**Wired remote tracked crawler kit**

**Who and why**
- For schools and hobby builders who want a first powered vehicle that they build, then drive over obstacles.
- Sold through school suppliers and hobby distributors, who reopen prices every year. This is a cheap product: cost decides between solutions that work.
- 30,000 kits a year.

**What it must do**
- Climb a 40 mm step, nose first.
- Cover 1 m of level floor in 8 to 15 s: slow enough to steer with on/off controls.
- 2-channel wired control: each side runs forward, off or backward under its own thumb, and stops when the thumb lets go.
- The drive can be watched working in the finished vehicle.

**Size and mass**
- Vehicle on the floor: at most 220 mm long and 170 mm wide.
- Hand control, with everything that stands out of it except the lead: within 140 x 85 x 60 mm.
- Complete with AA cells: at most 400 g.

**Power**
- 3 V from two cells in the hand control. It must take AA (IEC R6) and C (IEC R14), changed without tools.
- No control position may short the cells. A vehicle held still at full power for 10 s must not be damaged.

**Handling**
- Dry indoor use on desks and floors.
- At least 0.6 m of free lead between hand and vehicle.
- A 40 N pull on the lead must not break a connection.
- A 20 N knock on the vehicle's outermost point must not bend anything for good.

**Building**
- Built at a table with simple hand tools and a soldering iron. No glue.

# The design

## Why plain tracks stop at 40 mm

The length limit keeps the wheels small. With a rim radius of 15.7 mm and 3.3 mm of track over it, an axle stands 19 mm above the floor. The edge of a 40 mm step is then 21 mm above the axle, and a plain track only pushes at the face.

Wheels whose axles reach the edge would be 80 mm across. At the same axle speed they run twice as fast, so they need more reduction, and two of them in line leave little of the 220 mm. A fixed, raised nose on each main track would climb, but adds nothing under the vehicle once it is on top. Powered climbing arms need motors and channels that a 2-channel control doesn't have.

I choose a third kind: an arm on each front axle, with its own track driven by that axle, free to swing. Its tip is 41.5 mm from the axle. To bring the tip's centre level with the edge it rises to asin(21/41.5) = 30 degrees. Lying forward, it lengthens the footing from 79 to 120 mm.

## An arm that nothing holds

The arm has no motor, clutch or stop. It weighs about 21 g, centred some 27 mm out, so it falls with 0.21 N x 27 mm = 5.6 N mm. Its track drags it round with about as much, so it turns with the axle until it lies on the floor at the leading end.

The drag must stay below the estimated 12 N mm that would lift the nose. A track moulded in one shape resists running in another, so the arm track has like links joined by hinges 0.6 mm thick. Bending stiffness goes with thickness cubed: the main track's 1.1 mm web would be (1.1/0.6)³, about six times, stiffer at each hinge. The estimated peak is 8.4 N mm, still to be tested.

The arm's price is plain. In reverse it swings over to the rear and ends short of the rear wheels, so the vehicle climbs only nose first. The small sprocket at the pivot has 10 teeth against the main sprocket's 16, so the arm track runs at about 0.6 of the main track's speed and scrubs on a level floor.

## Two motors between the tracks

Each side needs its own reversible drive. A common 130-size motor takes about 36 mm with its shaft. Two end to end across the vehicle need 73 mm, and only 68 mm lies between the main tracks. They therefore lie side by side along the vehicle, and a crown gear turns each drive through the right angle.

The ratio is 38/8 x (42/12)³ = 204. A free speed of 12,300 rpm gives 60 rpm at the axle; with 105 mm of track a turn, that is 1 m in 9.5 s. One 42/12 stage fewer would take under 3 s.

At 55 % efficiency the axle stalls at 3.5 mN m x 204 x 0.55 = 0.39 N m, and I rate it at a quarter, 0.1 N m. If the whole vehicle, about 2.3 N, hangs on its tracks, each side needs 2.3 x 19 / 2 = 22 N mm.

Cells, contacts, fuse and lead hold the stall to 1.4 A and 0.26 N m. That puts 0.26 / 0.0105 = 25 N on the final gear's teeth, so this stage is 5 mm wide where the other 42-tooth wheels are 1.7 mm. There is no slip clutch: a stall goes through every tooth. A resettable fuse for each motor, on the switch plate, holds 0.75 A. It is sure to trip only at 1.5 A, just over the 1.4 A of a stall, so it may not end a long one.

Gears are acetal, the motor pinion nylon, and the case clear polycarbonate, so the train can be seen from the nose and from below. The grease is silicone, which spares the polycarbonate.

## A thin axle with a long overhang

The output shaft carries the main sprocket and, outside it, the arm. The outermost point is 77 mm from the middle and the last bearing ends at 23.6 mm. A 20 N knock gives 20 x 53.4 = 1,070 N mm. The 3 mm hexagon, measured over its corners, has a section modulus of 1.83 mm³: 580 MPa. That is about where drawn C45 bar yields, so a shaft of it would have no margin. Both output shafts are therefore of quenched and tempered 42CrMo4, which yields at about 900 MPa: 900 / 580 leaves a margin of 1.5, for a dearer bar that is harder to cut.

The hexagon drives the sprockets on long flats, and its corners turn in brass eyelets for a 3 mm shaft. Narrow crush ribs hold the sprockets on, so the builder needs no glue.

## Tracks, tail and lead

Each track is one endless TPE moulding, stretched over its wheels by hand. Flat strips that hook together need a simpler mould, but leave joints to open. There is no tensioner; the stretch gives about 1.5 N. The idlers have low studs in the track's eyes, to keep it on in a skid turn.

A tail stay reaches 53 mm behind the rear axle and meets the floor at about 26 degrees nose up. That is meant to stop a back flip. A 40 mm rise over a 79 mm wheelbase is 30 degrees, so the stay carries the tail for the last part of the climb.

The lead takes a full turn round the stay's rounded front bar. With a friction of 0.3 that divides a pull by e^(0.3 x 6.28) = 6.6: 40 N leaves 6 N for four joints, before the deck's squeeze helps. In the box it is laced through a slot in the switch plate.

## A grip set by two C cells

Two C cells side by side need 54 mm, which makes the grip 62.6 mm wide. AA cells ride in sleeves of C size, so one set of contacts serves both. The cover slides down 12 mm by thumb to open.

Each lever rocks 20 degrees either way on a common pin and wipes two bronze brushes over its face of one switch plate. Bought spring-return switches would save pieces; the plate also carries the joints of the supply and motor leads. I haven't costed one against the other. A spring of 7 N, 6 mm from the pivot, asks 7 x 6 / 18 = 2.3 N at the knob, plus brush friction, and brings the lever back to a dead middle.

## What 30,000 kits a year ask of the shapes

That number pays for injection moulds, so nearly every shaped piece is moulded: ABS for chassis, arms and box, acetal for wheels, gears and levers. Walls are mostly 1.3 to 2.2 mm, with 0.6 to 1 degree of draft. One mould makes all four large sprockets, and the arm plates fit both sides. Contacts are stamped; shafts are cut from wire and bar. Motors, eyelets, cell sleeves, capacitors, fuses and 26 screws are bought.

## Order of building

Each gear train is stacked in its case lying on its outer face, every piece dropping onto a stop. The centre wall and the second case close it, and the motors snap in from behind. Gearbox, stay and rear axle go on the deck, then wheels, side frames and main tracks, and last the finished arms. The box is built apart: levers in the head, contacts and switch plate in the rear shell, two screws. The switch plate comes with its fuses soldered on. The lead is soldered at both ends, so changing it needs the iron.

## Check against the brief

**Size:** met. The vehicle is 193 x 154 mm with its arms forward, against 220 x 170 mm; the control is 124 x 75 x 52 mm with its knobs, against 140 x 85 x 60 mm.

**Mass:** met on paper. With AA cells the pieces add up to about 350 g, against 400 g; that is over my budget of 320 g, so a first kit must be weighed.

**Step of 40 mm:** to be tested. The arm reaches the edge, and the climb takes 22 of the rated 100 N mm; grip on the face and the moment on the stay are open, and must be worked out.

**Speed:** to be tested. It is 9.5 s a metre unloaded, and about 12 s at an estimated 0.3 A a motor.

**Two channels:** met, one lever a motor. **Off when released:** met by calculation; a lever leaves the middle at about 3.5 N on its knob, so friction takes about 1.2 N of that, less than the spring's 2.3 N. **3 V, AA or C cells, no tools:** met; the 26.4 mm bay takes a C cell of 26.2 mm, and the cover opens by thumb. **No short:** met. The switch plate's copper lies in bands, in the order plus, motor, minus, motor, plus. A motor's band is 12.4 mm high and a brush 7.4 mm wide, so a brush joins only neighbours, and never plus to minus.

**10 s stall:** to be tested, for want of a clutch and of a fuse that is sure to trip. The motor's heating at 1.4 A must be worked out first.

**Lead:** its length is met; of about 1 m cut, under 0.2 m lies inside, so about 0.8 m is free against 0.6 m. The 40 N pull is to be tested.

**20 N knock:** to be tested; by calculation the output shafts have a margin of 1.5, where C45 would leave none. The case and the stay are still to be calculated.

**Dry indoor use:** met; it asks for no seals. **Visible drive:** met, through the clear case. **No glue:** met. **Simple hand tools:** whether a young builder can press on the sprockets is to be tested; if not, their crush ribs must shrink.

**Volume:** the processes suit it, but the moulds' cavities and cycle times aren't settled yet. **Cost:** not costed. The four tracks and their moulds are where I would look first. The kit must be priced before release, also with bought switches.

design.py (build123d, millimetres) builds the pieces and their assembly, and ends with product, the parts list, where each made piece names the folder of its shop programs. Its other words: bodies: what moves as one, the first standing still; joins: how the copies of a body hold; joints: a tree, each at 0 in the pose drawn; stops: copies that meet at the end of a range; couples: gears, screws, belts and cables; rolls: how it runs on the floor; springs: their two ends; cables: drawn only; order: each copy with the way it comes from, and how far; show: about six seconds of the product at work; along: threaded on before the wire is fixed; yearly: how many are made in a year; spec: the ratings, loads, sizes and flows of such a product; drives: what moves each axis. Part 1 of 3:

FILE: design.py
"""Arm crawler kit: a four-track vehicle with two swinging arms, and its two-lever control box."""

import math
from functools import cache

from build123d import *


# ---------------------------------------------------------------- sizes
# The nose points to -y, the left side is +x, and the front axles lie at y = 0.
DRAFT, ROUND_DRAFT = 0.6, 1
LEAN, ROUND_LEAN = math.tan(math.radians(DRAFT)), math.tan(math.radians(ROUND_DRAFT))
LAND = 2.8  # half the straight length of a moulded seat
AXLE_Z = 19
WHEELBASE = 79
MAIN_X = 42.5
ARM_X = 66
ARM_LENGTH = 41.5
ARM_RAISED = {1: 0, -1: 60}
SIDES = (1, -1)

# Tapping screws, 3 mm and 2 mm
PILOT_D, CLEAR_D, HEAD_ROOM_D = 2.5, 3.2, 6.3
CASE_PILOT_D = 2.7  # wider in the polycarbonate gearbox
SHORT_SCREW, LONG_SCREW = 8, 12
FINE_SCREW_D, FINE_SCREW, FINE_PILOT_D = 2, 5, 1.65

# Tracks and wheels
TRACK_W = 17
MAIN_LINKS, ARM_LINKS = 40, 26
MAIN_LAPS, ARM_LAPS = (21, 31), (7, 15, 23)
WEB_T, PAD_T, CLEAT_T = 0.7, 2.1, 3.3  # over the rim of a wheel
PITCH_LINE = 0.85
PAD_L, PAD_AT = 5.9, 1.55
CLEAT_L, CLEAT_W, CLEAT_AT = 2.3, 12.6, 3.05
EYE_L, EYE_W = 3.2, 3.4
POCKET_DEEP = 0.5
# A track is moulded short, and is drawn so: its inner face lies this deep in its wheels. After the bearings' play
# a main track, in TPE of 85 Shore A, pulls 1.5 N, and an arm track, in 80 Shore A, as much
TRACK_GRIP = 0.4
HINGE_T, HINGE_L, HINGE_R = 0.6, 0.8, 0.2  # an arm track's web between two pads, and the corners of the groove under it
SOLE_L = 4.9  # the flat under a pad of an arm track
CLAW_AT, CLAW_SIZE = (0.7, 4.5), (1.6, 3.2)
BIG_TEETH, SMALL_TEETH = 16, 10
BIG_R, SMALL_R = 15.7, 9.5
MAIN_LOOP, ARM_LOOP = (BIG_R, BIG_R, WHEELBASE), (BIG_R, SMALL_R, ARM_LENGTH)
WHEEL_W, RIM_T, DISC_T = 12, 1.5, 1.6
TOOTH_H = 2.3
STUD_H = 1.1
HUB_D, HUB_IN, HUB_OUT = 7, 10.8, 8.5
WHEEL_HOLES, WHEEL_HOLE_D, WHEEL_HOLE_R = 8, 3, 9.5
PIVOT_HUB_D, PIVOT_HUB_OUT, PIVOT_NOSE_D, PIVOT_NOSE_OUT = 9, 9.6, 5.6, 11
RUN = 0.2  # play on the diameter of a moulded bearing

# Shafts: 3 mm round, and 3 mm hexagon measured over its corners, so that both turn in a 3 mm bore
SHAFT_D, HEX_AF = 3, 2.6
HEX_PLAY, HEX_LAND, BLIND_LAND = 0.02, 14, 10  # a sprocket's socket drives on this length of flats, with 25 or 35 MPa at the peak torque
CRUSH_W, CRUSH_GRIP = 0.3, 0.09  # six narrow ribs, this much under the shaft's size, yield and hold a piece on
OUTPUT_FROM, OUTPUT_L = 1.5, 73
REAR_AXLE_L, GEAR_SHAFT_FROM, GEAR_SHAFT_L = 112, 0.8, 22
CAP_X = 51.3
CAP_STEPS = ((8, 2), (5.2, 6), (3.2, 9.2))

# Arm plates, measured outward from the middle of the arm's track
TIP_R, ROOT_R, PLATE_T = 12.3, 8.4, 2.2
OUTER_FACE, INNER_FACE = 9, -10.4
TIP_BOSS_D, TIP_BOSS_H = 9, 1
DIMPLES = ((-30.5, 8), (-20.5, 7), (-10.5, 6))
ARM_SCREWS = [(-17.5, 5), (-17.5, -5)]
ARM_SCREW_SEAT, POST_END, POST_D = -7.4, -5.8, 6

# Deck
DECK_TOP, DECK_T, WALL_T = 32.3, 1.8, 1.6
DECK_UNDER = DECK_TOP - DECK_T
NOSE_Y, NOSE_BACK, TAIL_Y = -16, -2, 89.5
NOSE_X, DECK_X = 29.5, 28.5
SKIRT_Z, SHELF_Z, WALL_Z = 28, 24.2, 20
WALL_FROM, WALL_RUN = 11.5, 7.5
BLOCK_TOP, BLOCK_Y, BLOCK_R = 36.7, 6.4, 3.2
BLOCK_X = (5.2, 15.1, 25.1)
BULKHEAD_Y, GUSSET_Y, RIB_T = 9.8, -4, 1.3
LUG_X, LUG_Y, LUG_D, LUG_H = 21.6, (25, 56), 5.4, 2.9
SLOT_X, SLOT_Y, SLOT_SIZE = 11.8, 40.7, (3.2, 8.6)
WINDOW_Y, WINDOW_X, WELL_X, LEDGE_Z = (57.5, 67, 76.5), 13.2, 11.7, 27.3
LEDGE_W, WELL_FLOOR = 3.5, 22.6
OUTRIGGER_Y, OUTRIGGER_W, OUTRIGGER_X, FRAME_SCREW_X = (25, 55), 8.8, 48.7, 45.3
NOTCH_X, NOTCH_W = 23, 7.5
STAY_SCREW = (15.2, 83.3)

# Side frame and tail stay
FRAME_X, FRAME_T, FRAME_L = 51.8, 2.2, 68
FRAME_Y = sum(OUTRIGGER_Y) / 2
FRAME_Z, FRAME_EAR_Z, FRAME_EAR_L = (6.3, 30.3), 32.3, 11
SHOE_X, SHOE_L, COLUMN_D, COLUMN_BORE = 36, 46, 6.6, 3.8
STAY_UNDER, STAY_TOP = DECK_TOP - SHORT_SCREW, 27.2
STAY_FROM, STAY_BEND, STAY_KNEE, STAY_TIP = 78.8, 92, (126.5, 19.2), (132.5, 27.6)
PRONG_X, PRONG_W = (14.6, 10), 5.5
STAY_BAR = (121, 125.5)
STAY_SEAT, KEEL_Z, KEEL_Y = STAY_UNDER + 2, 21.8, (87, 112)
WRAP_Y, WRAP_HALF = (TAIL_Y - 4.5, STAY_BEND), 7

# Gearbox: x along the vehicle from the output shafts, y up, z outward from the centre wall
# The teeth run in silicone grease, which spares the polycarbonate case
MODULE, SHIFT, BACKLASH = 0.5, 0.3, 0.04
MOTOR_TEETH, CROWN_TEETH, PINION_TEETH, WHEEL_TEETH = 8, 38, 12, 42
STAGE, CROWN_STAGE = WHEEL_TEETH / PINION_TEETH, CROWN_TEETH / MOTOR_TEETH
REDUCTION = CROWN_STAGE * STAGE**3
GEAR_SHAFT_Y = MODULE * (PINION_TEETH + WHEEL_TEETH) / 2  # under load the bearings' play adds 0.14
# The last stage is the widest: its teeth bear 52 MPa at the peak torque, and 35 MPa in a stall on the cells, the fuse and the lead
GEAR_BORE, GEAR_W, FINAL_W, END_PLAY, FACE_GAP = 3.1, 1.7, 5, 0.2, 0.5
COMPOUND_L = GEAR_W + FACE_GAP + FINAL_W
CROWN_Z, CROWN_ROOT, CROWN_TIP, CROWN_R = 3.4, 5.5, 6.55, (9.2, 10.3)
CROWN_SEAT, FIRST_Z = CROWN_Z - 0.05, 7.2
FINAL_Z = FIRST_Z + COMPOUND_L + END_PLAY
SECOND_Z = FINAL_Z - FACE_GAP - GEAR_W
HUB_AF, HUB_Z, HUB_L, HUB_CHAMFER, HUB_LEAD_IN = 10, FINAL_Z + 1, 4.6, 30, 0.3
GRUB_D, GRUB_L, GRUB_AT = 3, 3, 2.2
EYELET_D, EYELET_SEAT_D, EYELET_L, EYELET_FLANGE = 3.7, 3.68, 3.3, (5.4, 0.3)
CASE_H, CASE_T, CENTRE_T = DECK_UNDER - AXLE_Z, 1.5, 1.4
CASE_Z, STRUT_Z, CRADLE_Z, COLLAR_Z = 20.6, 16.7, 15.8, 24.5
CASE_STEP = (16.8, 20.8)
NOSE_TUBES = (((-14.5, 0), 8), ((-13, 8.1), 6.4))
CASE_SCREWS = [((-12.8, -8.1), 6.6, CASE_Z), ((25.4, 8.4), 6.1, CRADLE_Z), ((25.4, -8.4), 6.1, CRADLE_Z)]
CASE_GRIP, STRUT_D, CENTRE_BOSS_Z, LUG_T = 5, 2.9, 6.7, 1.8
MOTOR_D, MOTOR_FLAT, MOTOR_L, MOTOR_SHAFT_D = 20, 15, 25, 2  # 130 frame
MOTOR_X, MOTOR_Y, CRADLE_END, MOTOR_BARB = 8.25, 30, 43, 0.8
MOTOR_TAB_AT, MOTOR_TAB_L = 7, 4.5
PINION_Y, PINION_L, PINION_BORE = 21.5, 5, 1.94

# Control box: x across, y from its face to its back, z up
BOX_PLACE, BOX_TURN = (111.6, 77.6, 0), 20.4
BOX_H, BOX_DEPTH, BOX_SEAM, BOX_T = 123.8, 36, 18.5, 2.2
BOX_DRAFT, BACK_DROP = 1, 3.4
TOP_FALL = BACK_DROP / BOX_DEPTH
SEAM_TOP = BOX_H - BOX_SEAM * TOP_FALL
TOP_T = 1.8  # the top wall at the seam and behind it
DIP_X, DIP_DEEP, DIP_FLANK = 4.5, (0.4, 1.3), 24  # half its floor, its depth at the seam and at the back, and its sides' angle
BOX_X, PANEL_X, FACET_DEEP, SHOULDER_DROP, FOOT_RISE = 31.3, 17, 7.5, 3, 2.4
CHANNEL_X, CHANNEL_H = 8.1, 2
COVER_Z = 76.7
HEAD_Z, HEAD_HALF = 99, 16
EAR_X, EAR_HALF, EAR_FRONT, EAR_BACK = 37.7, 11, 3, 26
EAR_GROOVES, EAR_PITCH, EAR_GROOVE_FROM, EAR_GROOVE_TO = 6, 3.15, 32.3, 13
DOME_X, DOME_R, DOME_H, DOME_FLAT = 15, 14.5, 4.4, 5
GROOVE_X, GROOVE_W, GROOVE_DEEP = 16.2, 1.2, 0.5
DISH_Z, DISH_D, DISH_DEEP = 67.3, 12.2, 0.5
ARROW = ((2.7, 1.6), (2.7, -1.4), (4.5, -1.4), (0.2, -5.5))
LAP = 1.5
BOX_SCREW_X, BOX_SCREW_SEAT, BOSS_END = 29.5, 22, 20
TONGUE_X, TONGUE_W, TONGUE_T, TONGUE_L, BARB = 8, 6, 1.4, 11.5, 0.7
KEEPER_W, KEEPER_L = 8, 2.5
HOOK_W, HOOK_T, BAR_T = 10, 1.7, 2.6
COVER_SLIDE, BARB_FREE = TONGUE_L + 0.5, 5  # the barbs touch nothing over the first 5 mm of the slide
RUNNER_Z, RUNNER_L, RUNNER_T, RAIL_T, RAIL_X, RAIL_PLAY = 35, 3, 1.5, 1.3, 30, 0.12

# Levers and switch: x rearward from the pivot, y up, z toward the switch plate
LEVER_X, LEVER_W, LEVER_THROW, PIVOT_Y = 13.3, 11.6, 20, 2
SLOT_W, SLOT_HALF = 12.6, 4.9
KNOB_REACH, KNOB_T, KNOB_H = 18, 3.6, 8
PIN_L, DRUM_R, FAN_T = 45, 5, 2
# A spring presses with 7 N at rest; a lever leaves the middle at about 3.5 N on its knob
SPRING_AT, SPRING_D, SPRING_WIRE, SPRING_L, SPRING_FREE = 6, 5, 0.6, 10.4, 14.2
PEG_L, PEG_ROOT, PEG_TIP = 3, 2.6, 1.4
BRUSH_R, BRUSH_ANGLE, BRUSH_SEAT, WIPE_R = 12.5, 26, 4.4, 21.5
BRUSH_T, BRUSH_W, FINGER_W, BRUSH_BACK, FORK_AT = 0.2, 7.4, 1.8, 2.5, 2.3
BRUSH_RISE, BRUSH_FALL, BRUSH_LEAD_IN = 32, 44, 3.2
BOARD_T, BOARD_FROM, BOARD_HALF, BOARD_CORNER, BOARD_TAIL = 1.6, 10.5, 20.5, (14, 18), 17
BOARD_TO = BOX_DEPTH - BOX_T - PIVOT_Y
LEAD_HOLES = {"minus": (28, 0), "plus": (29.4, -14), "left A": (26.3, 4.8), "right A": (29.6, 4.8),
              "left B": (26.3, -4.8), "right B": (29.6, -4.8)}
LEAD_HOLE_D, LACE_AT, LACE_SIZE = 1.2, (27, 11.5), (6.2, 1.6)
# Bare lines part the copper on each face into bands: plus, motor, minus, motor, plus. A motor's band is higher than a brush is wide.
# The plus bands join in front of the others, and a fuse ties them to an island round the plus hole
BAND_FROM, BAND_EDGES, BARE_W, BARE_DEEP, BARE_RING = 12.5, (2.6, 15.5), 0.5, 0.035, (1, 1.5)
ISLAND_CORNER, FUSE_AT, FUSE_SIZE = (23.5, -11.5), (26, -15), (4.5, 3.2, 1)

# Cell bay: it takes two C cells (IEC R14), or two AA cells (IEC R6) in adapter sleeves
CELL_D, CELL_L, SLEEVE_D, SLEEVE_L = 14.3, 50.3, 25.8, 50
BAY_D, CELL_X, CELL_Y, STOP_X = 26.4, 13.8, 20.2, 8
BAY_FLOOR, SHELF_T, SHELF_X, SHELF_EDGE = 12.3, 2, 23, 6
STRIP_T, STRIP_BEND, CLIP_GAP, LEAF_RISE = 0.25, 0.75, 1.8, 1.8
LEAF_OVERBEND = 7.7  # degrees: the free leaves stand 46.8 apart, and press on the shortest C cell (48.6) with 2 N
MARK_L, MARK_W, MARK_X, MARK_IN = 5, 1.2, 12.5, 5
LEAF_W, CLIP_LEG, TAG_HOLE_D, TAG_HOLE_AT, BRIDGE_BACK = 12, 4.5, 1.5, 1.7, 0.8
CELL_Z = BAY_FLOOR + CLIP_GAP / 2 + STRIP_T + LEAF_RISE
BAY_ROOF = 2 * CELL_Z + CELL_L - BAY_FLOOR

# Lead: four cores of 24 AWG side by side, squeezed by a fifth where they leave the box and the deck
WIRE_D = 1.1
WIRE_BEND = 3 * WIRE_D
LEAD_W, LEAD_GAP = 5.4, 0.9


# ---------------------------------------------------------------- features
def level(z):
    return Plane.XY.offset(z)


def upright(y):
    """The x-z plane at y; its normal points to -y."""
    return Plane.XZ.offset(-y)


def polar(r, degrees):
    return r * math.cos(math.radians(degrees)), r * math.sin(math.radians(degrees))


def mirrored(half):
    """A whole outline from its +x half."""
    return [*half, *((-x, *rest) for x, *rest in reversed(half))]


def corners(x0, x1, y0, y1):
    return [(x0, y0), (x1, y0), (x1, y1), (x0, y1)]


def outline(points, inset=0):
    """A polygon; a third number at a corner rounds it."""
    with BuildSketch() as sketch:
        Polygon(*[p[:2] for p in points], align=None)
        for x, y, radius in (p for p in points if len(p) == 3):
            fillet(sketch.vertices().sort_by_distance((x, y, 0))[0], radius)
        if inset:
            offset(amount=-inset, kind=Kind.INTERSECTION)
    return sketch.sketch


def prism(plane, shape, height, draft=0, mode=Mode.ADD):
    """Extrudes a sketch or an outline from a plane; with draft it narrows away from that plane."""
    face = (shape if isinstance(shape, Sketch) else outline(shape)).face()
    face = plane * (face if face.normal_at().Z * height > 0 else -face)
    if not draft:
        return extrude(face, abs(height), mode=mode)
    near = face.outer_wire()
    far = near.offset_2d(-abs(height) * math.tan(math.radians(draft)), kind=Kind.INTERSECTION)
    return add(Solid.make_loft([near, far.moved(Pos(face.normal_at() * abs(height)))], ruled=True), mode=mode)


def ramp(plane, base, height, top, mode=Mode.ADD):
    """A ruled body from one outline on a plane to another at a height over it."""
    return loft([plane * outline(base).face(), plane.offset(height) * outline(top).face()], ruled=True, mode=mode)


def rib(plane, x0, x1, y0, y1, height, mode=Mode.ADD):
    """A drafted block that stands on a plane, or hangs from it."""
    (x0, x1), (y0, y1), lean = sorted((x0, x1)), sorted((y0, y1)), abs(height) * LEAN
    return ramp(plane, corners(x0, x1, y0, y1), height, corners(x0 + lean, x1 - lean, y0 + lean, y1 - lean), mode)


def turned(profile, plane=Plane.XY, at=(0, 0), mode=Mode.ADD):
    """Revolves an (r, z) profile about the normal of a plane."""
    origin = plane.from_local_coords(at)
    section = Plane(origin, x_dir=plane.x_dir, z_dir=-plane.y_dir) * outline(profile).face()
    return revolve(section, Axis(origin, plane.z_dir), mode=mode)


def boss(plane, at, d, height, mode=Mode.ADD):
    """A drafted round boss, or a drafted bore, d across at the plane."""
    return turned([(0, 0), (d / 2, 0), (d / 2 - abs(height) * ROUND_LEAN, height), (0, height)], plane, at, mode)


def bore(plane, at, d, depth, lead_in=0, straight=False):
    """A hole from a plane, with a chamfer at its mouth; a deep one narrows, so that its core pin draws."""
    mouth = [(d / 2 + lead_in, 0), (d / 2, math.copysign(lead_in, depth))] if lead_in else [(d / 2, 0)]
    end = d / 2 - (0 if straight or abs(depth) <= 3 else abs(depth) * LEAN * 1.15)
    return turned([(0, 0), *mouth, (end, depth), (0, depth)], plane, at, Mode.SUBTRACT)


def waisted_bore(d, z0, z1):
    """A long bore along z from two core pins that meet at z = 0: straight there, and opening to both ends."""
    ends = [[(d / 2, math.copysign(LAND, z)), (d / 2 + (abs(z) - LAND) * LEAN * 1.15, z), (0, z)] for z in (z0, z1)]
    return turned([*reversed(ends[0]), *ends[1]], mode=Mode.SUBTRACT)


def hexagon(across_flats):
    return [polar(across_flats / math.sqrt(3), 60 * k) for k in range(6)]


# ---------------------------------------------------------------- tracks and wheels
def loop_runs(front_r, rear_r, span):
    """Lengths along a track's pitch line, from the front of its front wheel: arc, run, arc, run, arc."""
    slant = math.asin((front_r - rear_r) / span)
    front, run = (math.pi / 2 + slant) * (front_r + PITCH_LINE), span * math.cos(slant)
    return front, run, (math.pi - 2 * slant) * (rear_r + PITCH_LINE), run, front


def on_loop(distance, front_r, rear_r, span):
    """The plane on the line round two wheels' rims, at a distance along the track: x with the track, z outward."""
    runs = loop_runs(front_r, rear_r, span)
    distance, facing, centre = distance % sum(runs), math.pi, Vector(0, 0)
    for k, length in enumerate(runs):
        step, radius = min(distance, length), rear_r if k in (2, 3) else front_r
        if k % 2:
            centre += Vector(-math.sin(facing), math.cos(facing)) * step + Vector(math.cos(facing), math.sin(facing)) * (0 if step < length else (front_r - rear_r) * (1 if k == 1 else -1))
        else:
            facing += step / (radius + PITCH_LINE)
        if distance < length:
            break
        distance -= length
    out = Vector(math.cos(facing), math.sin(facing))
    return Plane(centre + out * radius, x_dir=(-out.Y, out.X, 0), z_dir=out)


def teardrop(front_r, rear_r, span, front_at=0):
    """The outline round two circles."""
    slant = math.degrees(math.asin((front_r - rear_r) / span))
    front, rear = Vector(front_at, 0), Vector(front_at + span, 0)
    with BuildSketch() as sketch:
        with BuildLine():
            nose = ThreePointArc([front + polar(front_r, a) for a in (90 - slant, 180, 270 + slant)])
            tail = ThreePointArc([rear + polar(rear_r, a) for a in (slant - 90, 0, 90 - slant)])
            Line(nose @ 1, tail @ 0)
            Line(tail @ 1, nose @ 0)
        make_face()
    return sketch.sketch


@cache
def track_link(lap):
    """One link's pad and cleat, with two pockets at each edge; a lap link has two claws in place of the larger ones."""
    edge, back, front = TRACK_W / 2 - 0.6, PAD_AT - PAD_L / 2, PAD_AT + PAD_L / 2
    cleat = corners(CLEAT_AT - CLEAT_L / 2, CLEAT_AT + CLEAT_L / 2, -CLEAT_W / 2, CLEAT_W / 2)
    (x, y), (length, width) = CLAW_AT, CLAW_SIZE
    with BuildPart() as link:
        prism(level(-1), corners(back, front, -TRACK_W / 2, TRACK_W / 2), PAD_T + 1)
        for s in SIDES:
            prism(level(PAD_T), corners(PAD_AT + 0.8, front - 0.6, s * (edge - 1.2), s * edge), -POCKET_DEEP, mode=Mode.SUBTRACT)
            if lap:
                prism(level(PAD_T), corners(x - length / 2, x + length / 2, s * y - width / 2, s * y + width / 2), CLEAT_T - PAD_T, 10)
            else:
                pocket = [(back + 0.6, s * 3), (back + 0.6, s * edge), (PAD_AT, s * edge), (PAD_AT, s * 5.4)]
                prism(level(PAD_T), pocket, -POCKET_DEEP, mode=Mode.SUBTRACT)
        prism(level(PAD_T), cleat, CLEAT_T - PAD_T, 4)
    return link.part


@cache
def track_eye():
    with BuildPart() as eye:
        prism(level(-1), corners(-EYE_L / 2, EYE_L / 2, -EYE_W / 2, EYE_W / 2), PAD_T + 1.6)
    return eye.part


def track_room(front_r, rear_r, span):
    """The room inside a main track."""
    with BuildPart() as room:
        prism(level(-TRACK_W), teardrop(front_r - TRACK_GRIP, rear_r - TRACK_GRIP, span), 2 * TRACK_W)
    return room.part


def across_hinges(x, z):
    """At each hinge of an arm track, the like points of the two links that it joins: x from the middle of their pads, z outward."""
    pitch = sum(loop_runs(*ARM_LOOP)) / ARM_LINKS
    pads = [on_loop(k * pitch + PAD_AT, *ARM_LOOP) for k in range(ARM_LINKS)]
    return [(a.from_local_coords((x, 0, z)), b.from_local_coords((-x, 0, z))) for a, b in zip(pads, pads[1:] + pads[:1])]


def arm_track_room():
    """The room inside an arm track: a flat sole under each pad, and a groove under each hinge."""
    # Like links on thin hinges let the track run out of its moulded shape without carrying the arm round
    points = []
    for (a, b), (toe, heel) in zip(across_hinges(PAD_L / 2, WEB_T), across_hinges(SOLE_L / 2, -TRACK_GRIP)):
        along = (b - a).normalized()
        middle = (a + b) / 2 + along.rotate(Axis.Z, 90) * HINGE_T
        floor = [middle + along * way * HINGE_L / 2 for way in (-1, 1)]
        points += [(toe.X, toe.Y), *((p.X, p.Y, HINGE_R) for p in floor), (heel.X, heel.Y)]
    with BuildPart() as room:
        prism(level(-TRACK_W), points, 2 * TRACK_W)
    return room.part


def track(loop, links, laps, web, room):
    """An endless track round two wheels: a web between its outline and the room inside, and on it a pad, a cleat and an eye for each link."""
    pitch = sum(loop_runs(*loop)) / links
    with BuildPart() as belt:
        prism(level(-TRACK_W / 2), web, TRACK_W)
        add([on_loop(k * pitch + PAD_AT, *loop).location * Pos(X=-PAD_AT) * track_link(k in laps) for k in range(links)])
        add(room, mode=Mode.SUBTRACT)
        add([on_loop(k * pitch, *loop) * track_eye() for k in range(links)], mode=Mode.SUBTRACT)
    return belt.part


def make_main_track():
    return track(MAIN_LOOP, MAIN_LINKS, MAIN_LAPS, teardrop(BIG_R + WEB_T, BIG_R + WEB_T, WHEELBASE), track_room(*MAIN_LOOP))


def make_arm_track():
    web = [(p.X, p.Y) for ends in across_hinges(PAD_L / 2, WEB_T) for p in ends]
    return track(ARM_LOOP, ARM_LINKS, ARM_LAPS, web, arm_track_room())


def wheel(radius, hub_in, hub_out, teeth, tooth_h=TOOTH_H):
    """Rim, disc and hub, drafted both ways from the middle; hub_out is the outer hub's (r, z) outline."""
    half, disc, inside = WHEEL_W / 2, DISC_T / 2, radius - RIM_T
    lean, tip = 1.3 * half * ROUND_LEAN, HUB_D / 2 - hub_in * ROUND_LEAN
    rim = [(inside - lean, disc), (inside, half), (radius - lean - 0.4, half), (radius - lean, half - 0.4)]
    across, along = 1.5 - 0.6 * (tooth_h + 0.5) / (TOOTH_H + 0.5), 1.3 - 0.75 * (tooth_h + 0.5) / (TOOTH_H + 0.5)
    with BuildPart() as part:
        turned([(0, hub_out[0][1]), *hub_out, *rim, (radius, 0), *((r, -z) for r, z in reversed(rim)),
                (HUB_D / 2, -disc), (tip, 0.4 - hub_in), (tip - 0.4, -hub_in), (0, -hub_in)])
        for k in range(teeth):
            root = Plane(polar(radius - 0.5, 360 * k / teeth), x_dir=(0, 0, 1), z_dir=polar(1, 360 * k / teeth))
            ramp(root, corners(-1.5, 1.5, -1.3, 1.3), tooth_h + 0.5, corners(-across, across, -along, along))
        if radius > WHEEL_HOLE_R + WHEEL_HOLE_D:
            with PolarLocations(WHEEL_HOLE_R, WHEEL_HOLES, 14):
                Hole(WHEEL_HOLE_D / 2)
    return part.part


def hub_outline(d, length):
    tip = d / 2 - length * ROUND_LEAN
    return [(tip - 0.4, length), (tip, length - 0.4), (d / 2, DISC_T / 2)]


def crush_ribs(z0, z1, shaft, socket):
    """Six pointed ribs along a socket's wall; shaft and socket are the sizes across."""
    for k in range(6):
        section = [(socket / 2 + 0.2, -CRUSH_W / 2), (socket / 2 + 0.2, CRUSH_W / 2), (socket / 2, CRUSH_W / 2), ((shaft - CRUSH_GRIP) / 2, 0), (socket / 2, -CRUSH_W / 2)]
        prism(Plane((0, 0, z0), x_dir=polar(1, 30 + 60 * k), z_dir=(0, 0, 1)), section, z1 - z0)


def hexagon_bore(z0, z1, blind=False):
    """A socket whose flats drive over a long land, at its middle or its blind end, and which opens to a lead-in at each mouth.
    Its ribs lie in the middle of the flats, where the torque doesn't load them."""
    length, across = BLIND_LAND if blind else HEX_LAND, HEX_AF + HEX_PLAY
    middle = z1 - length / 2 if blind else 0
    prism(level(middle - length / 2), hexagon(across), length, mode=Mode.SUBTRACT)
    for z, way in ((z0, 1),) if blind else ((z0, 1), (z1, -1)):
        land = middle - way * length / 2
        ramp(level(land), hexagon(across), z - land, hexagon(across + 2.3 * LEAN * abs(z - land)), Mode.SUBTRACT)
        turned([(0, z), (2, z), (0, z + 2 * way)], mode=Mode.SUBTRACT)
    grip = z1 - LAND if blind else 0
    crush_ribs(grip - LAND, grip + LAND, HEX_AF, across)


def make_large_sprocket():
    with BuildPart() as sprocket:
        add(wheel(BIG_R, HUB_IN, hub_outline(HUB_D, HUB_OUT), BIG_TEETH))
        hexagon_bore(-HUB_IN, HUB_OUT)
    return sprocket.part


def shaft_end():
    """Where the output shaft ends in the small sprocket."""
    return OUTPUT_FROM + OUTPUT_L - ARM_X


def make_small_sprocket():
    # It is pushed on until it meets the shaft's end, and its inner hub then sets the main sprocket
    hub_in, nose = ARM_X - MAIN_X - HUB_OUT, PIVOT_NOSE_D / 2
    hub_out = [(nose - 0.3, PIVOT_NOSE_OUT), (nose, PIVOT_NOSE_OUT - 0.3), (nose, PIVOT_HUB_OUT), *hub_outline(PIVOT_HUB_D, PIVOT_HUB_OUT)]
    with BuildPart() as sprocket:
        add(wheel(SMALL_R, hub_in, hub_out, SMALL_TEETH))
        hexagon_bore(-hub_in, shaft_end(), blind=True)
        bore(level(PIVOT_NOSE_OUT), (0, 0), HEX_AF - 0.4, shaft_end() - PIVOT_NOSE_OUT, 0.6)
    return sprocket.part


def make_idler():
    hub_in = MAIN_X - DECK_X - END_PLAY
    with BuildPart() as idler:
        # Low studs sink into the track's eyes, and keep it on in a skid turn
        add(wheel(BIG_R, hub_in, hub_outline(HUB_D, HUB_OUT), BIG_TEETH, STUD_H))
        waisted_bore(SHAFT_D + RUN, -hub_in, HUB_OUT)
        turned([(0, -hub_in), (SHAFT_D / 2 + 0.6, -hub_in), (0, SHAFT_D / 2 + 0.6 - hub_in)], mode=Mode.SUBTRACT)
    return idler.part


def make_axle_cap():
    profile, z = [(0, 0)], 0
    for d, top in CAP_STEPS:
        profile += [(d / 2, z), (d / 2 - (top - z) * ROUND_LEAN, top, 0.5)]
        z = top
    with BuildPart() as cap:
        turned([*profile, (0, z)])
        # The bore is clear of the axle and only its ribs grip, so that the wall bears about 11 MPa
        depth, socket = REAR_AXLE_L / 2 - CAP_X, SHAFT_D + 0.1
        bore(Plane.XY, (0, 0), socket, depth, straight=True)
        crush_ribs(0, depth, SHAFT_D, socket)
        turned([(0, 0), (SHAFT_D / 2 + 0.4, 0), (0, SHAFT_D / 2 + 0.4)], mode=Mode.SUBTRACT)
    return cap.part


def round_shaft(length):
    with BuildPart() as shaft:
        Cylinder(SHAFT_D / 2, length)
        chamfer(shaft.edges().filter_by(GeomType.CIRCLE), 0.3)
    return shaft.part


def make_rear_axle():
    return round_shaft(REAR_AXLE_L)


# ---------------------------------------------------------------- arms: x from the pivot, z outward
def arm_plate(face, way):
    """A teardrop plate with a rounded edge, and a bearing sleeve at each end that reaches in to the sprocket's disc."""
    back = face - way * PLATE_T
    with BuildPart() as plate:
        prism(level(back), teardrop(TIP_R, ROOT_R, ARM_LENGTH, -ARM_LENGTH), way * PLATE_T)
        fillet(plate.faces().sort_by(Axis.Z)[-1 if way > 0 else 0].edges(), 1.4)
        thrust = way * (DISC_T / 2 + END_PLAY)
        for x, d in ((-ARM_LENGTH, HUB_D), (0, PIVOT_HUB_D if way > 0 else HUB_D)):
            boss(level(back), (x, 0), d + 3.2, thrust - back)
            closed = way > 0 and x != 0
            boss(level(thrust), (x, 0), d + RUN, (HUB_OUT + END_PLAY if closed else face) - thrust, Mode.SUBTRACT)
            turned([(0, thrust), (d / 2 + 0.4, thrust), (0, thrust + way * (d / 2 + 0.4))], at=(x, 0), mode=Mode.SUBTRACT)
    return plate.part


def make_outer_arm_plate():
    back = OUTER_FACE - PLATE_T
    with BuildPart() as plate:
        add(arm_plate(OUTER_FACE, 1))
        turned([(0, 0), (TIP_BOSS_D / 2, 0), (TIP_BOSS_D / 2 - 0.1, TIP_BOSS_H, 0.6), (0, TIP_BOSS_H)], level(OUTER_FACE), (-ARM_LENGTH, 0))
        for x, d in DIMPLES:
            turned([(0, 0), (d / 2, 0), (d / 2 - 0.5, -0.25), (0, -0.25)], level(OUTER_FACE), (x, 0), Mode.SUBTRACT)
        (x, y), _ = ARM_SCREWS
        rib(level(back), x - 0.7, x + 0.7, -y, y, -back - 2)
        for at in ARM_SCREWS:
            boss(level(back), at, POST_D, POST_END - back)
            bore(level(POST_END), at, PILOT_D, back - POST_END - 1, 0.3)
    return plate.part


def make_inner_arm_plate():
    back = INNER_FACE + PLATE_T
    with BuildPart() as plate:
        add(arm_plate(INNER_FACE, -1))
        bore(level(INNER_FACE), (-ARM_LENGTH, 0), 10, 0.6)
        for at in ARM_SCREWS:
            boss(level(back), at, 8.8, POST_END + 1.2 - back)
            bore(level(POST_END + 1.2), at, POST_D - 0.3, -1.2, 0.3)  # socket for the outer plate's post
            boss(level(INNER_FACE), at, HEAD_ROOM_D, ARM_SCREW_SEAT - INNER_FACE, Mode.SUBTRACT)
            bore(level(ARM_SCREW_SEAT), at, CLEAR_D, POST_END - ARM_SCREW_SEAT)
    return plate.part


# ---------------------------------------------------------------- chassis
def deck_lower_edge():
    """The (y, z) line of the deck's sides, from the nose to where the deep walls begin."""
    return [(NOSE_Y - 40, SKIRT_Z), (NOSE_BACK - 1.5, SKIRT_Z), (NOSE_BACK, DECK_UNDER), (WALL_FROM, DECK_UNDER), (WALL_FROM + WALL_RUN, WALL_Z)]


@cache
def axle_notch():
    """The room over the rear axle's left cradle, open to the top."""
    r, half = (SHAFT_D + 0.1) / 2, NOTCH_W / 2
    with BuildPart() as notch:
        side = [(r, AXLE_Z - r, r - 0.01), (r + 0.02, AXLE_Z + 0.5), (half - 0.15, AXLE_Z + 4), (half, DECK_TOP + 1)]
        prism(Plane((NOTCH_X - 1, WHEELBASE, 0), x_dir=(0, 1, 0), z_dir=(1, 0, 0)), mirrored(side), 10)
        rib(level(DECK_TOP + 1), NOTCH_X - 0.2, NOTCH_X + 8, WHEELBASE - 8, WHEELBASE + 8, -18, Mode.INTERSECT)
    return notch.part


@cache
def deck_window():
    """The stepped opening in the rear of the deck."""
    front, step, rear = WINDOW_Y
    with BuildPart() as window:
        rib(level(DECK_TOP), -WINDOW_X, WINDOW_X, front, step, WELL_FLOOR - DECK_TOP)
        rib(level(DECK_TOP), -WELL_X, WELL_X, front + 1, rear, LEDGE_Z - DECK_TOP)
        rib(level(LEDGE_Z), LEDGE_W - WELL_X, WELL_X - LEDGE_W, front + 1, rear - 1.2, WELL_FLOOR - LEDGE_Z)
    return window.part


def make_deck():
    inner, hanger, keel = DECK_X - WALL_T, NOTCH_W / 2 + WALL_T, AXLE_Z - 3.3
    across = Plane.YZ.offset(-40)
    with BuildPart() as deck:
        # Tray, drafted both ways from the level of the outriggers
        prism(level(SHELF_Z), mirrored([(NOSE_X, NOSE_Y), (NOSE_X, NOSE_BACK), (DECK_X, NOSE_BACK), (DECK_X, TAIL_Y)]), DECK_TOP - SHELF_Z, DRAFT)
        top = deck.faces().sort_by(Axis.Z)[-1]
        fillet(top.edges().sort_by(Axis.Y)[0], 1.5)
        rib(level(SHELF_Z), -DECK_X, DECK_X, WALL_FROM, TAIL_Y, keel - 1 - SHELF_Z)
        room = [(NOSE_X - WALL_T, NOSE_Y - 2), (NOSE_X - WALL_T, NOSE_BACK + 1), (inner, NOSE_BACK + 1), (inner, WHEELBASE - hanger), (NOTCH_X - WALL_T, WHEELBASE - hanger),
                (NOTCH_X - WALL_T, WHEELBASE + hanger), (inner, WHEELBASE + hanger), (inner, TAIL_Y - WALL_T)]
        prism(level(keel - 1), mirrored(room), DECK_UNDER - keel + 1, DRAFT, Mode.SUBTRACT)
        bulge = [(WHEELBASE - hanger - 1, WALL_Z), (WHEELBASE - 2, keel, 2), (WHEELBASE + 2, keel, 2), (WHEELBASE + hanger + 1, WALL_Z)]
        prism(across, [*deck_lower_edge(), *bulge, (TAIL_Y + 1, WALL_Z), (TAIL_Y + 1, 0), (NOSE_Y - 40, 0)], 80, mode=Mode.SUBTRACT)
        # The tail wall bears on the stay, and squeezes the lead onto it in a notch
        rib(level(WALL_Z - 1), 1.5 - inner, inner - 1.5, TAIL_Y - 2 * WALL_T, TAIL_Y + 1, STAY_TOP - WALL_Z + 1, Mode.SUBTRACT)
        prism(level(STAY_TOP), corners(-LEAD_W / 2, LEAD_W / 2, TAIL_Y - 2 * WALL_T, TAIL_Y + 1), LEAD_GAP, mode=Mode.SUBTRACT)
        # Window with its well
        (_, step, rear), under_ledge, half = WINDOW_Y, LEDGE_Z - WALL_T, WELL_X - LEDGE_W + RIB_T
        rib(level(DECK_UNDER), -WELL_X - RIB_T, WELL_X + RIB_T, step - 0.5, rear + 1.5, under_ledge - DECK_UNDER)
        rib(level(under_ledge), -half, half, step - 0.4, rear + 0.2, WELL_FLOOR - under_ledge)
        rib(level(WELL_FLOOR), -3, 3, rear - 2, rear + 1, 2.6, Mode.SUBTRACT)  # way for the lead
        add(deck_window(), mode=Mode.SUBTRACT)
        rise = BLOCK_TOP - DECK_TOP
        rib(level(DECK_TOP), 0.3 - DECK_X, DECK_X - 0.3, BULKHEAD_Y, BULKHEAD_Y + RIB_T, rise)
        for s in SIDES:
            # Ribbed block that takes the gearbox screws
            x0, x1, front = BLOCK_X[0] - BLOCK_R, BLOCK_X[2] + BLOCK_R - 0.3, BLOCK_Y - BLOCK_R
            block = [(s * x0, front, BLOCK_R - 0.3), (s * x1, front, BLOCK_R - 0.3), (s * x1, BULKHEAD_Y + 0.5), (s * x0, BULKHEAD_Y + 0.5)]
            prism(level(DECK_TOP), block, rise, DRAFT)
            for a, b in ((BLOCK_X[0] + 2.9, BLOCK_X[1] - RIB_T / 2), (BLOCK_X[1] + RIB_T / 2, BLOCK_X[2] - 2.9)):
                for y0, y1 in ((front + 1.15, BULKHEAD_Y - 2.3), (BULKHEAD_Y - 1.15, BULKHEAD_Y + 0.1)):
                    rib(level(BLOCK_TOP), s * a, s * b, y0, y1, -rise, Mode.SUBTRACT)
            for x in BLOCK_X:
                ramp(level(DECK_TOP), corners(s * x - 0.7, s * x + 0.7, GUSSET_Y, front + 0.8), rise, corners(s * x - 0.6, s * x + 0.6, front + 0.2, front + 0.8))
            for x in BLOCK_X[::2]:
                bore(level(BLOCK_TOP), (s * x, BLOCK_Y), PILOT_D, DECK_UNDER - BLOCK_TOP, 0.4)
            # Lugs and slots on the top
            for y in LUG_Y:
                x = s * LUG_X
                boss(level(DECK_TOP), (x, y), LUG_D, LUG_H)
                ramp(level(DECK_TOP), corners(x - 1.3, x + 1.3, y + 1.4, y + 6), LUG_H + 0.4, corners(x - 1.2, x + 1.2, y + 1.6, y + 3))
                bore(level(DECK_TOP + LUG_H), (x, y), 2, -LUG_H)
            with Locations((s * SLOT_X, SLOT_Y, DECK_TOP)):
                Box(*SLOT_SIZE, 3 * DECK_T, mode=Mode.SUBTRACT)
            # Outriggers for the side frame
            for y in OUTRIGGER_Y:
                half = OUTRIGGER_W / 2
                rib(level(SHELF_Z), s * (DECK_X - 1), s * OUTRIGGER_X, y - half, y + half, WALL_T)
                for e in SIDES:
                    rib(level(SHELF_Z), s * (DECK_X - 1), s * OUTRIGGER_X, y + e * half, y + e * (half - RIB_T), DECK_TOP - SHELF_Z)
                bore(level(SHELF_Z), (s * FRAME_SCREW_X, y), CLEAR_D, WALL_T)
            slope = [(s * (DECK_X + 3), DECK_TOP), (s * (OUTRIGGER_X + 1), SKIRT_Z), (s * (OUTRIGGER_X + 1), DECK_TOP)]
            prism(upright(0), slope, -TAIL_Y, mode=Mode.SUBTRACT)
            # Rear axle: a cradle under the notch, and beside it a saddle that holds the axle down
            add(axle_notch() if s > 0 else axle_notch().mirror(Plane.YZ), mode=Mode.SUBTRACT)
            r = (SHAFT_D + 0.1) / 2
            saddle = mirrored([(r + 0.1, keel - 1), (r, AXLE_Z + r, r - 0.01)])
            prism(Plane((s * NOTCH_X, WHEELBASE, 0), x_dir=(0, 1, 0), z_dir=(1, 0, 0)), saddle, -s * 2 * WALL_T, mode=Mode.SUBTRACT)
            # Boss for the stay, tied to the tail wall
            at = (s * STAY_SCREW[0], STAY_SCREW[1])
            boss(level(DECK_UNDER), at, POST_D, STAY_SEAT - DECK_UNDER)
            rib(level(DECK_UNDER), at[0] - RIB_T / 2, at[0] + RIB_T / 2, at[1] + 2, TAIL_Y - WALL_T / 2, STAY_TOP - DECK_UNDER)
            bore(level(STAY_SEAT), at, PILOT_D, DECK_TOP - STAY_SEAT, 0.3)
            bore(level(DECK_TOP), at, PILOT_D, -0.6, 0.4)
    return deck.part


def frame_lower_edge():
    """Half the (y, z) line of a side frame, from its lower corner to where it is longest."""
    return [(FRAME_L / 2 - 0.6, FRAME_Z[0], 4), (FRAME_L / 2, SHELF_Z)]


def make_side_frame():
    """Built for the left side, about the middle of its length."""
    half, (low, high) = FRAME_L / 2, FRAME_Z
    ear = half - FRAME_EAR_L
    side = [*frame_lower_edge(), (half - 0.6, FRAME_EAR_Z, 4), (ear + 0.3, FRAME_EAR_Z, 1), (ear - 0.3, high, 0.6)]
    with BuildPart() as frame:
        rib(level(low), FRAME_X - FRAME_T, FRAME_X, -half - 1, half + 1, FRAME_EAR_Z - low)
        prism(Plane.YZ, mirrored(side), 60, mode=Mode.INTERSECT)
        # A shoe between the wheels bears the track's lower run on the edge of a step
        shoe = [(SHOE_L / 2 - 2, low), (SHOE_L / 2, low + WALL_T - 0.6), (SHOE_L / 2, low + WALL_T)]
        prism(Plane.YZ.offset(SHOE_X), mirrored(shoe), FRAME_X - 1 - SHOE_X)
        for y in OUTRIGGER_Y:
            at = (FRAME_SCREW_X, y - FRAME_Y)
            boss(level(low), at, COLUMN_D, SHELF_Z - low)
            rib(level(low), FRAME_SCREW_X + 2, FRAME_X - 1, at[1] - 0.75, at[1] + 0.75, SHELF_Z - low)
            bore(level(low), at, COLUMN_BORE, SHELF_Z - SHORT_SCREW - low)
            bore(level(SHELF_Z), at, PILOT_D, -SHORT_SCREW, 0.3)
    return frame.part


def stay_underside():
    return [(STAY_FROM - 1, STAY_UNDER), (STAY_BEND, STAY_UNDER), (*STAY_KNEE, 8), STAY_TIP]


def make_stay():
    """Two skids of T section that turn up at their ends, tied by a bar at each end."""
    (knee_y, knee_z), (tip_y, tip_z), (root_x, tip_x), half = STAY_KNEE, STAY_TIP, PRONG_X, PRONG_W / 2
    across, low, height = Plane.YZ.offset(-25), knee_z - 1, DECK_UNDER - knee_z + 1
    pad, straight = STAY_SCREW[0] + 4.5, STAY_BAR[0] + 2
    with BuildPart() as webs:
        for s in SIDES:
            line = [(root_x, TAIL_Y + 0.2), (tip_x, straight), (tip_x, tip_y)]
            prism(level(low), [*((s * x + 1, y) for x, y in line), *((s * x - 1, y) for x, y in reversed(line))], height, DRAFT)
        web = [(TAIL_Y, STAY_UNDER + 1), (STAY_BEND, STAY_UNDER + 1), (knee_y - 0.4, knee_z + 1, 7), (tip_y - 1.2, tip_z), (knee_y - 1.5, 25.2, 6), (TAIL_Y, 29.8)]
        prism(across, web, 50, mode=Mode.INTERSECT)
    with BuildPart() as keels:
        start, end = KEEL_Y
        for s in SIDES:
            line = [(root_x + 0.4, start - 1), (tip_x, straight)]
            prism(level(STAY_TOP), [*((s * x + 1, y) for x, y in line), *((s * x - 1, y) for x, y in reversed(line))], low - STAY_TOP, DRAFT)
        prism(across, [(start, STAY_UNDER + 1), (start + 1, KEEL_Z), (end, KEEL_Z), (end, KEEL_Z + 1), (STAY_BEND, STAY_UNDER + 1)], 50, mode=Mode.INTERSECT)
    with BuildPart() as stay:
        prism(across, [*stay_underside(), (tip_y - 1.5, tip_z + 1), (knee_y - 0.8, knee_z + 1.95, 6.2), (STAY_BEND, STAY_TOP), (STAY_FROM - 1, STAY_TOP)], 50)
        plan = [(pad - 9, WRAP_Y[0]), (pad - 9, STAY_FROM), (pad, STAY_FROM), (pad, TAIL_Y - 2), (root_x + half, STAY_BEND - 1), (tip_x + half, straight),
                (tip_x + half, tip_y + 1), (tip_x - half, tip_y + 1), (tip_x - half, STAY_BAR[1])]
        prism(level(low), mirrored(plan), height, DRAFT, Mode.INTERSECT)
        prism(level(DECK_UNDER), mirrored([(root_x - half - 0.3, STAY_BEND), (tip_x - half + 0.3, STAY_BAR[0])]), -height, DRAFT, Mode.SUBTRACT)
        add([webs.part, keels.part])
        # The lead takes one turn round the front bar, whose edges are rounded there
        with BuildPart(mode=Mode.SUBTRACT):
            (y0, y1), section = WRAP_Y, Plane.YZ.offset(-WRAP_HALF)
            prism(section, corners(y0 - 1, y1 + 1, STAY_UNDER - 1, STAY_TOP + 1), 2 * WRAP_HALF)
            prism(section, [(*p, 1.3) for p in corners(y0 + 0.2, y1 - 0.2, STAY_UNDER, STAY_TOP)], 2 * WRAP_HALF, mode=Mode.SUBTRACT)
        for s in SIDES:
            at = (s * STAY_SCREW[0], STAY_SCREW[1])
            bore(level(STAY_UNDER), at, CLEAR_D, STAY_SEAT - STAY_UNDER)
            bore(level(STAY_TOP), at, POST_D + 0.1, STAY_SEAT - STAY_TOP)  # socket for the deck's boss
    return stay.part


# ---------------------------------------------------------------- gearbox
PRESSURE = math.radians(20)


def half_tooth(teeth, shift, radius):
    """Half the angle, in radians, that an involute tooth spans at a radius."""
    pitch_r = MODULE * teeth / 2
    at = math.acos(min(pitch_r * math.cos(PRESSURE) / radius, 1))
    thickness = MODULE * (math.pi / 2 + 2 * shift * math.tan(PRESSURE)) - BACKLASH
    return thickness / (2 * pitch_r) + math.tan(PRESSURE) - PRESSURE - math.tan(at) + at


def spur(teeth, shift, addendum=1.05):
    """A gear's outline, with round roots. Wheels have a tooth on x, pinions (shifted outward) a gap."""
    pitch_r = MODULE * teeth / 2
    root, tip = pitch_r + MODULE * (shift - 1.25), pitch_r + MODULE * (shift + addendum)
    start = pitch_r * math.cos(PRESSURE)

    def flank(k, side, radius):
        return polar(radius, 360 * (k + 0.5 * (shift > 0)) / teeth + side * math.degrees(half_tooth(teeth, shift, radius)))

    with BuildSketch() as sketch:
        with BuildLine():
            for k in range(teeth):
                for side in SIDES:
                    ThreePointArc([flank(k, side, r) for r in (start, (start + tip) / 2, tip)])
                Line(flank(k, -1, tip), flank(k, 1, tip))
                ThreePointArc(flank(k, 1, start), flank(k + 0.5, 0, root), flank(k + 1, -1, start))
        make_face()
    return sketch.sketch


def make_pinion():
    with BuildPart() as pinion:
        prism(Plane.XY, spur(MOTOR_TEETH, SHIFT, 0.8), PINION_L)
        bore(Plane.XY, (0, 0), PINION_BORE, PINION_L, 0.2, straight=True)
    return pinion.part


def crown_tooth(radius):
    """The section of a crown tooth at a radius: the rack that the motor's pinion rolls on there."""
    rolling = radius / CROWN_STAGE
    slope = math.tan(math.acos(MODULE * MOTOR_TEETH / 2 * math.cos(PRESSURE) / rolling))
    half = math.pi * radius / CROWN_TEETH - rolling * half_tooth(MOTOR_TEETH, SHIFT, rolling) - 2 * BACKLASH
    return mirrored([(half - slope * (z - MOTOR_X + rolling), z - CROWN_Z) for z in (CROWN_ROOT - 0.05, CROWN_TIP)])


def make_crown_gear():
    inner, outer = CROWN_R
    rim, teeth_to, length = CROWN_ROOT - CROWN_Z, FIRST_Z + GEAR_W + 0.5 - CROWN_Z, SECOND_Z - END_PLAY - CROWN_Z
    with BuildPart() as blank:
        ramp(Plane.YZ.offset(inner), crown_tooth(inner), outer - inner, crown_tooth(outer))
    with BuildPart() as crown:
        turned([(0, 0), (outer + 0.05, 0, 0.8), (outer + 0.05, rim), (inner - 0.2, rim), (inner - 0.4, 1.5), (0, 1.5)])
        with PolarLocations(0, CROWN_TEETH):
            add(blank.part)
        prism(level(1.5), spur(PINION_TEETH, SHIFT, 0.95), teeth_to - 1.5)
        boss(level(teeth_to), (0, 0), GEAR_BORE + 1.9, length - teeth_to)
        bore(Plane.XY, (0, 0), GEAR_BORE, length, 0.3, straight=True)
    return crown.part


def make_compound_gear():
    with BuildPart() as gear:
        prism(Plane.XY, spur(WHEEL_TEETH, -SHIFT), GEAR_W)
        prism(level(GEAR_W), spur(PINION_TEETH, SHIFT, 0.95), COMPOUND_L - GEAR_W)
        bore(Plane.XY, (0, 0), GEAR_BORE, COMPOUND_L, 0.3, straight=True)
    return gear.part


def make_final_gear():
    """A hexagon socket takes the hub with its grub screw; six pockets keep the wall between socket and rim even."""
    deep, near = FINAL_Z + FINAL_W - HUB_Z, HUB_AF / 2 + 1.4
    pocket = [(near, -2.8), (near + 1.3, -2.8), (near + 1.9, 0), (near + 1.3, 2.8), (near, 2.8)]
    with BuildPart() as gear:
        prism(Plane.XY, spur(WHEEL_TEETH, -SHIFT), FINAL_W)
        prism(level(FINAL_W), hexagon(HUB_AF + 0.15), -deep, DRAFT, Mode.SUBTRACT)
        for k in range(6):
            prism(Plane((0, 0, FINAL_W), x_dir=polar(1, 30 + 60 * k), z_dir=(0, 0, 1)), pocket, 1.4 - FINAL_W, DRAFT, Mode.SUBTRACT)
        bore(Plane.XY, (0, 0), GEAR_BORE, FINAL_W - deep, 0.3)
    return gear.part


def make_gear_hub():
    """Hexagon bar; its M3 grub screw bears on a flat of the output shaft."""
    with BuildPart() as hub:
        prism(Plane.XY, hexagon(HUB_AF), HUB_L)
        turned([(HUB_AF / 2, HUB_L), (HUB_AF, HUB_L), (HUB_AF, HUB_L - HUB_AF / 2 * math.tan(math.radians(HUB_CHAMFER)))], mode=Mode.SUBTRACT)
        bore(level(HUB_L), (0, 0), GEAR_BORE, -HUB_L, HUB_LEAD_IN, straight=True)
        bore(upright(0), (0, GRUB_AT), GRUB_D, HUB_AF / 2, straight=True)
    return hub.part

def make_output_shaft():
    with BuildPart() as shaft:
        prism(Plane.XY, hexagon(HEX_AF), OUTPUT_L)
    return shaft.part


def make_gear_shaft():
    return round_shaft(GEAR_SHAFT_L)


def case_plate(length):
    """The outline of a gearbox wall, round its three nose tubes."""
    (low_x, low_y), low_d, _ = CASE_SCREWS[0]
    with BuildSketch() as sketch:
        Polygon((length, -CASE_H), (length, CASE_H), (NOSE_TUBES[1][0][0], CASE_H), (-16.4, CASE_H - 2.2), (-16.4, low_y - 1.2), (low_x - 1.2, -CASE_H), align=None)
        for at, d in (*NOSE_TUBES[:1], ((low_x, low_y), low_d)):
            with Locations(at):
                Circle(d / 2 + 0.3)
    return sketch.sketch


def case_inner_face():
    """The (x, z) line of a case side's inner face, where it steps in to the motor."""
    return [(CASE_STEP[0], CASE_Z), (CASE_STEP[1], CRADLE_Z)]


def make_left_case():
    outer, cradle = CASE_Z + CASE_T, CRADLE_Z + CASE_T
    motor_end = MOTOR_Y + MOTOR_L + 0.1
    with BuildPart() as case:
        prism(level(CASE_Z), case_plate(CASE_STEP[0]), CASE_T)
        step = [*case_inner_face(), (CRADLE_END, CRADLE_Z), (CRADLE_END, cradle), (CASE_STEP[1] + 0.7, cradle), (CASE_STEP[0] + 0.7, outer), (CASE_STEP[0], outer)]
        prism(upright(CASE_H), step, 2 * CASE_H)
        # Motor cradle: the motor slides in from behind between two walls, up to a fork round its front bearing, and a springy arm hooks behind its end cap
        for s in SIDES:
            wall = [(MOTOR_Y, MOTOR_D / 2), (CRADLE_END - 1.5, MOTOR_D / 2), (CRADLE_END, MOTOR_D / 2 + 0.6), (CRADLE_END, CASE_H), (MOTOR_Y, CASE_H)]
            prism(level(CRADLE_Z), [(x, s * y) for x, y in wall], MOTOR_X - 4 - CRADLE_Z, DRAFT)
        rib(level(CRADLE_Z), MOTOR_Y - CASE_T, MOTOR_Y, -5.2, 5.2, MOTOR_X - 2 - CRADLE_Z)
        prism(Plane.YZ.offset(MOTOR_Y + 1), mirrored([(3.15, 0), (3.05, MOTOR_X + 3.05, 3)]), -2 * CASE_T, mode=Mode.SUBTRACT)
        arm_end = motor_end + 2.4
        prism(level(CRADLE_Z), [(CRADLE_END, -6), (arm_end, -3.5), (arm_end, 3.5), (CRADLE_END, 6)], CASE_T)
        barb = [(motor_end, CRADLE_Z), (motor_end, CRADLE_Z - MOTOR_BARB), (motor_end + 0.6, CRADLE_Z - MOTOR_BARB), (arm_end, CRADLE_Z)]
        prism(upright(3.5), barb, 7)
        # Seats of the output eyelet and the gear shaft; the eyelet's boss runs on as a shoulder for the main sprocket
        shoulder = MAIN_X - HUB_IN - 2 * END_PLAY
        boss(level(outer), (0, 0), 6.8, shoulder - outer)
        bore(level(CASE_Z), (0, 0), EYELET_SEAT_D, 3, 0.3)
        boss(level(shoulder), (0, 0), EYELET_D + 0.4, CASE_Z + 3 - shoulder, Mode.SUBTRACT)
        thrust, floor = SECOND_Z + COMPOUND_L + END_PLAY, GEAR_SHAFT_FROM + GEAR_SHAFT_L
        boss(level(CASE_Z), (GEAR_SHAFT_Y, 0), 5.6, thrust - CASE_Z)
        boss(level(outer), (GEAR_SHAFT_Y, 0), 5.6, floor + CASE_T - outer)
        bore(level(thrust), (GEAR_SHAFT_Y, 0), SHAFT_D + 0.06, floor - thrust, 0.3, straight=True)
        # Spare bearing bosses at the nose; their ribbed struts plug into the centre wall
        for (x, y), d in NOSE_TUBES:
            boss(level(CASE_Z), (x, y), d - 0.2, STRUT_Z - CASE_Z)
            r = d / 2 - 0.9
            prism(level(STRUT_Z), [(x + u, y + v) for k in range(4) for u, v in (polar(r, 90 * k - 14), polar(r, 90 * k + 14), polar(1.6, 90 * k + 45))], CENTRE_BOSS_Z - STRUT_Z, DRAFT)
            turned([(0, 0), (STRUT_D / 2, 0), (STRUT_D / 2, -1.7), (STRUT_D / 2 - 0.3, -2), (0, -2)], level(CENTRE_BOSS_Z), (x, y))
            top = COLLAR_Z if y == 0 else outer
            if top > outer:
                boss(level(outer), (x, y), d - 0.2, top - outer)
            boss(level(top), (x, y), EYELET_D, STRUT_Z + CASE_T - top, Mode.SUBTRACT)
        boss(level(STRUT_Z), (0, 0), MODULE * (WHEEL_TEETH + 2) + 0.7, thrust - STRUT_Z, Mode.SUBTRACT)  # room for the final gear
        for at, d, z in CASE_SCREWS:
            boss(level(z), at, d, CASE_T - CASE_GRIP)
            bore(level(z + CASE_T - CASE_GRIP), at, CLEAR_D + 0.1, CASE_GRIP)
        # Forked lug under the deck
        reach = BLOCK_X[2] + 2.9 - outer
        ramp(level(outer), corners(BLOCK_Y - 4.8, BLOCK_Y + 4.8, CASE_H - LUG_T, CASE_H), reach,
             corners(BLOCK_Y - 3.2, BLOCK_Y + 3.2, CASE_H - LUG_T + reach * LEAN, CASE_H - reach * LEAN))
        fork = mirrored([(CLEAR_D / 2, BLOCK_X[2] - CLEAR_D / 2, CLEAR_D / 2 - 0.02), (CLEAR_D / 2 + 0.1, outer + reach + 1)])
        prism(Plane((BLOCK_Y, CASE_H + 1, 0), x_dir=(1, 0, 0), z_dir=(0, -1, 0)), fork, LUG_T + 2, mode=Mode.SUBTRACT)
    return case.part


def make_right_case():
    with BuildPart() as case:
        add(make_left_case())
        mirror(about=Plane.XY, mode=Mode.REPLACE)
    return case.part


def make_centre_wall():
    face = CENTRE_T / 2
    with BuildPart() as wall:
        prism(Plane.XY, case_plate(MOTOR_Y + MOTOR_L - 4), face)
        boss(level(face), (0, 0), 6, CENTRE_BOSS_Z - face)
        bore(level(CENTRE_BOSS_Z), (0, 0), EYELET_SEAT_D, -3, 0.3)
        boss(level(CENTRE_BOSS_Z - 3), (0, 0), SHAFT_D + 0.4, face + 3 - CENTRE_BOSS_Z, Mode.SUBTRACT)  # a web parts the two outputs
        boss(level(face), (GEAR_SHAFT_Y, 0), 5.6, CROWN_SEAT - face)  # takes the crown gear's thrust
        bore(level(CROWN_SEAT), (GEAR_SHAFT_Y, 0), SHAFT_D + 0.06, face - CROWN_SEAT, 0.3)
        for at, d in NOSE_TUBES:
            boss(level(face), at, d - 0.2, CENTRE_BOSS_Z - face)
            bore(level(CENTRE_BOSS_Z), at, STRUT_D + 0.15, -CENTRE_BOSS_Z, 0.3)
        for at, d, z in CASE_SCREWS:
            top = z + CASE_T - CASE_GRIP
            boss(level(face), at, d, top - face)
            bore(level(top), at, CASE_PILOT_D, -top, 0.3)
        mirror(about=Plane.XY)
    return wall.part


# ---------------------------------------------------------------- control box
def top_dip(sunk):
    """The shallow dip behind the lead, which deepens and widens to the back; sunk lowers it to the inside of the wall."""
    front, back = (z - deep - sunk for z, deep in zip((SEAM_TOP, BOX_H - BACK_DROP), DIP_DEEP))
    run, rise = polar(4 * DIP_X, DIP_FLANK)
    sections = [mirrored([(DIP_X, floor), (DIP_X + run, floor + rise)]) for floor in (front, back)]
    with BuildPart() as dip:
        ramp(upright(BOX_SEAM), sections[0], BOX_SEAM - BOX_DEPTH, sections[1])
    return dip.part
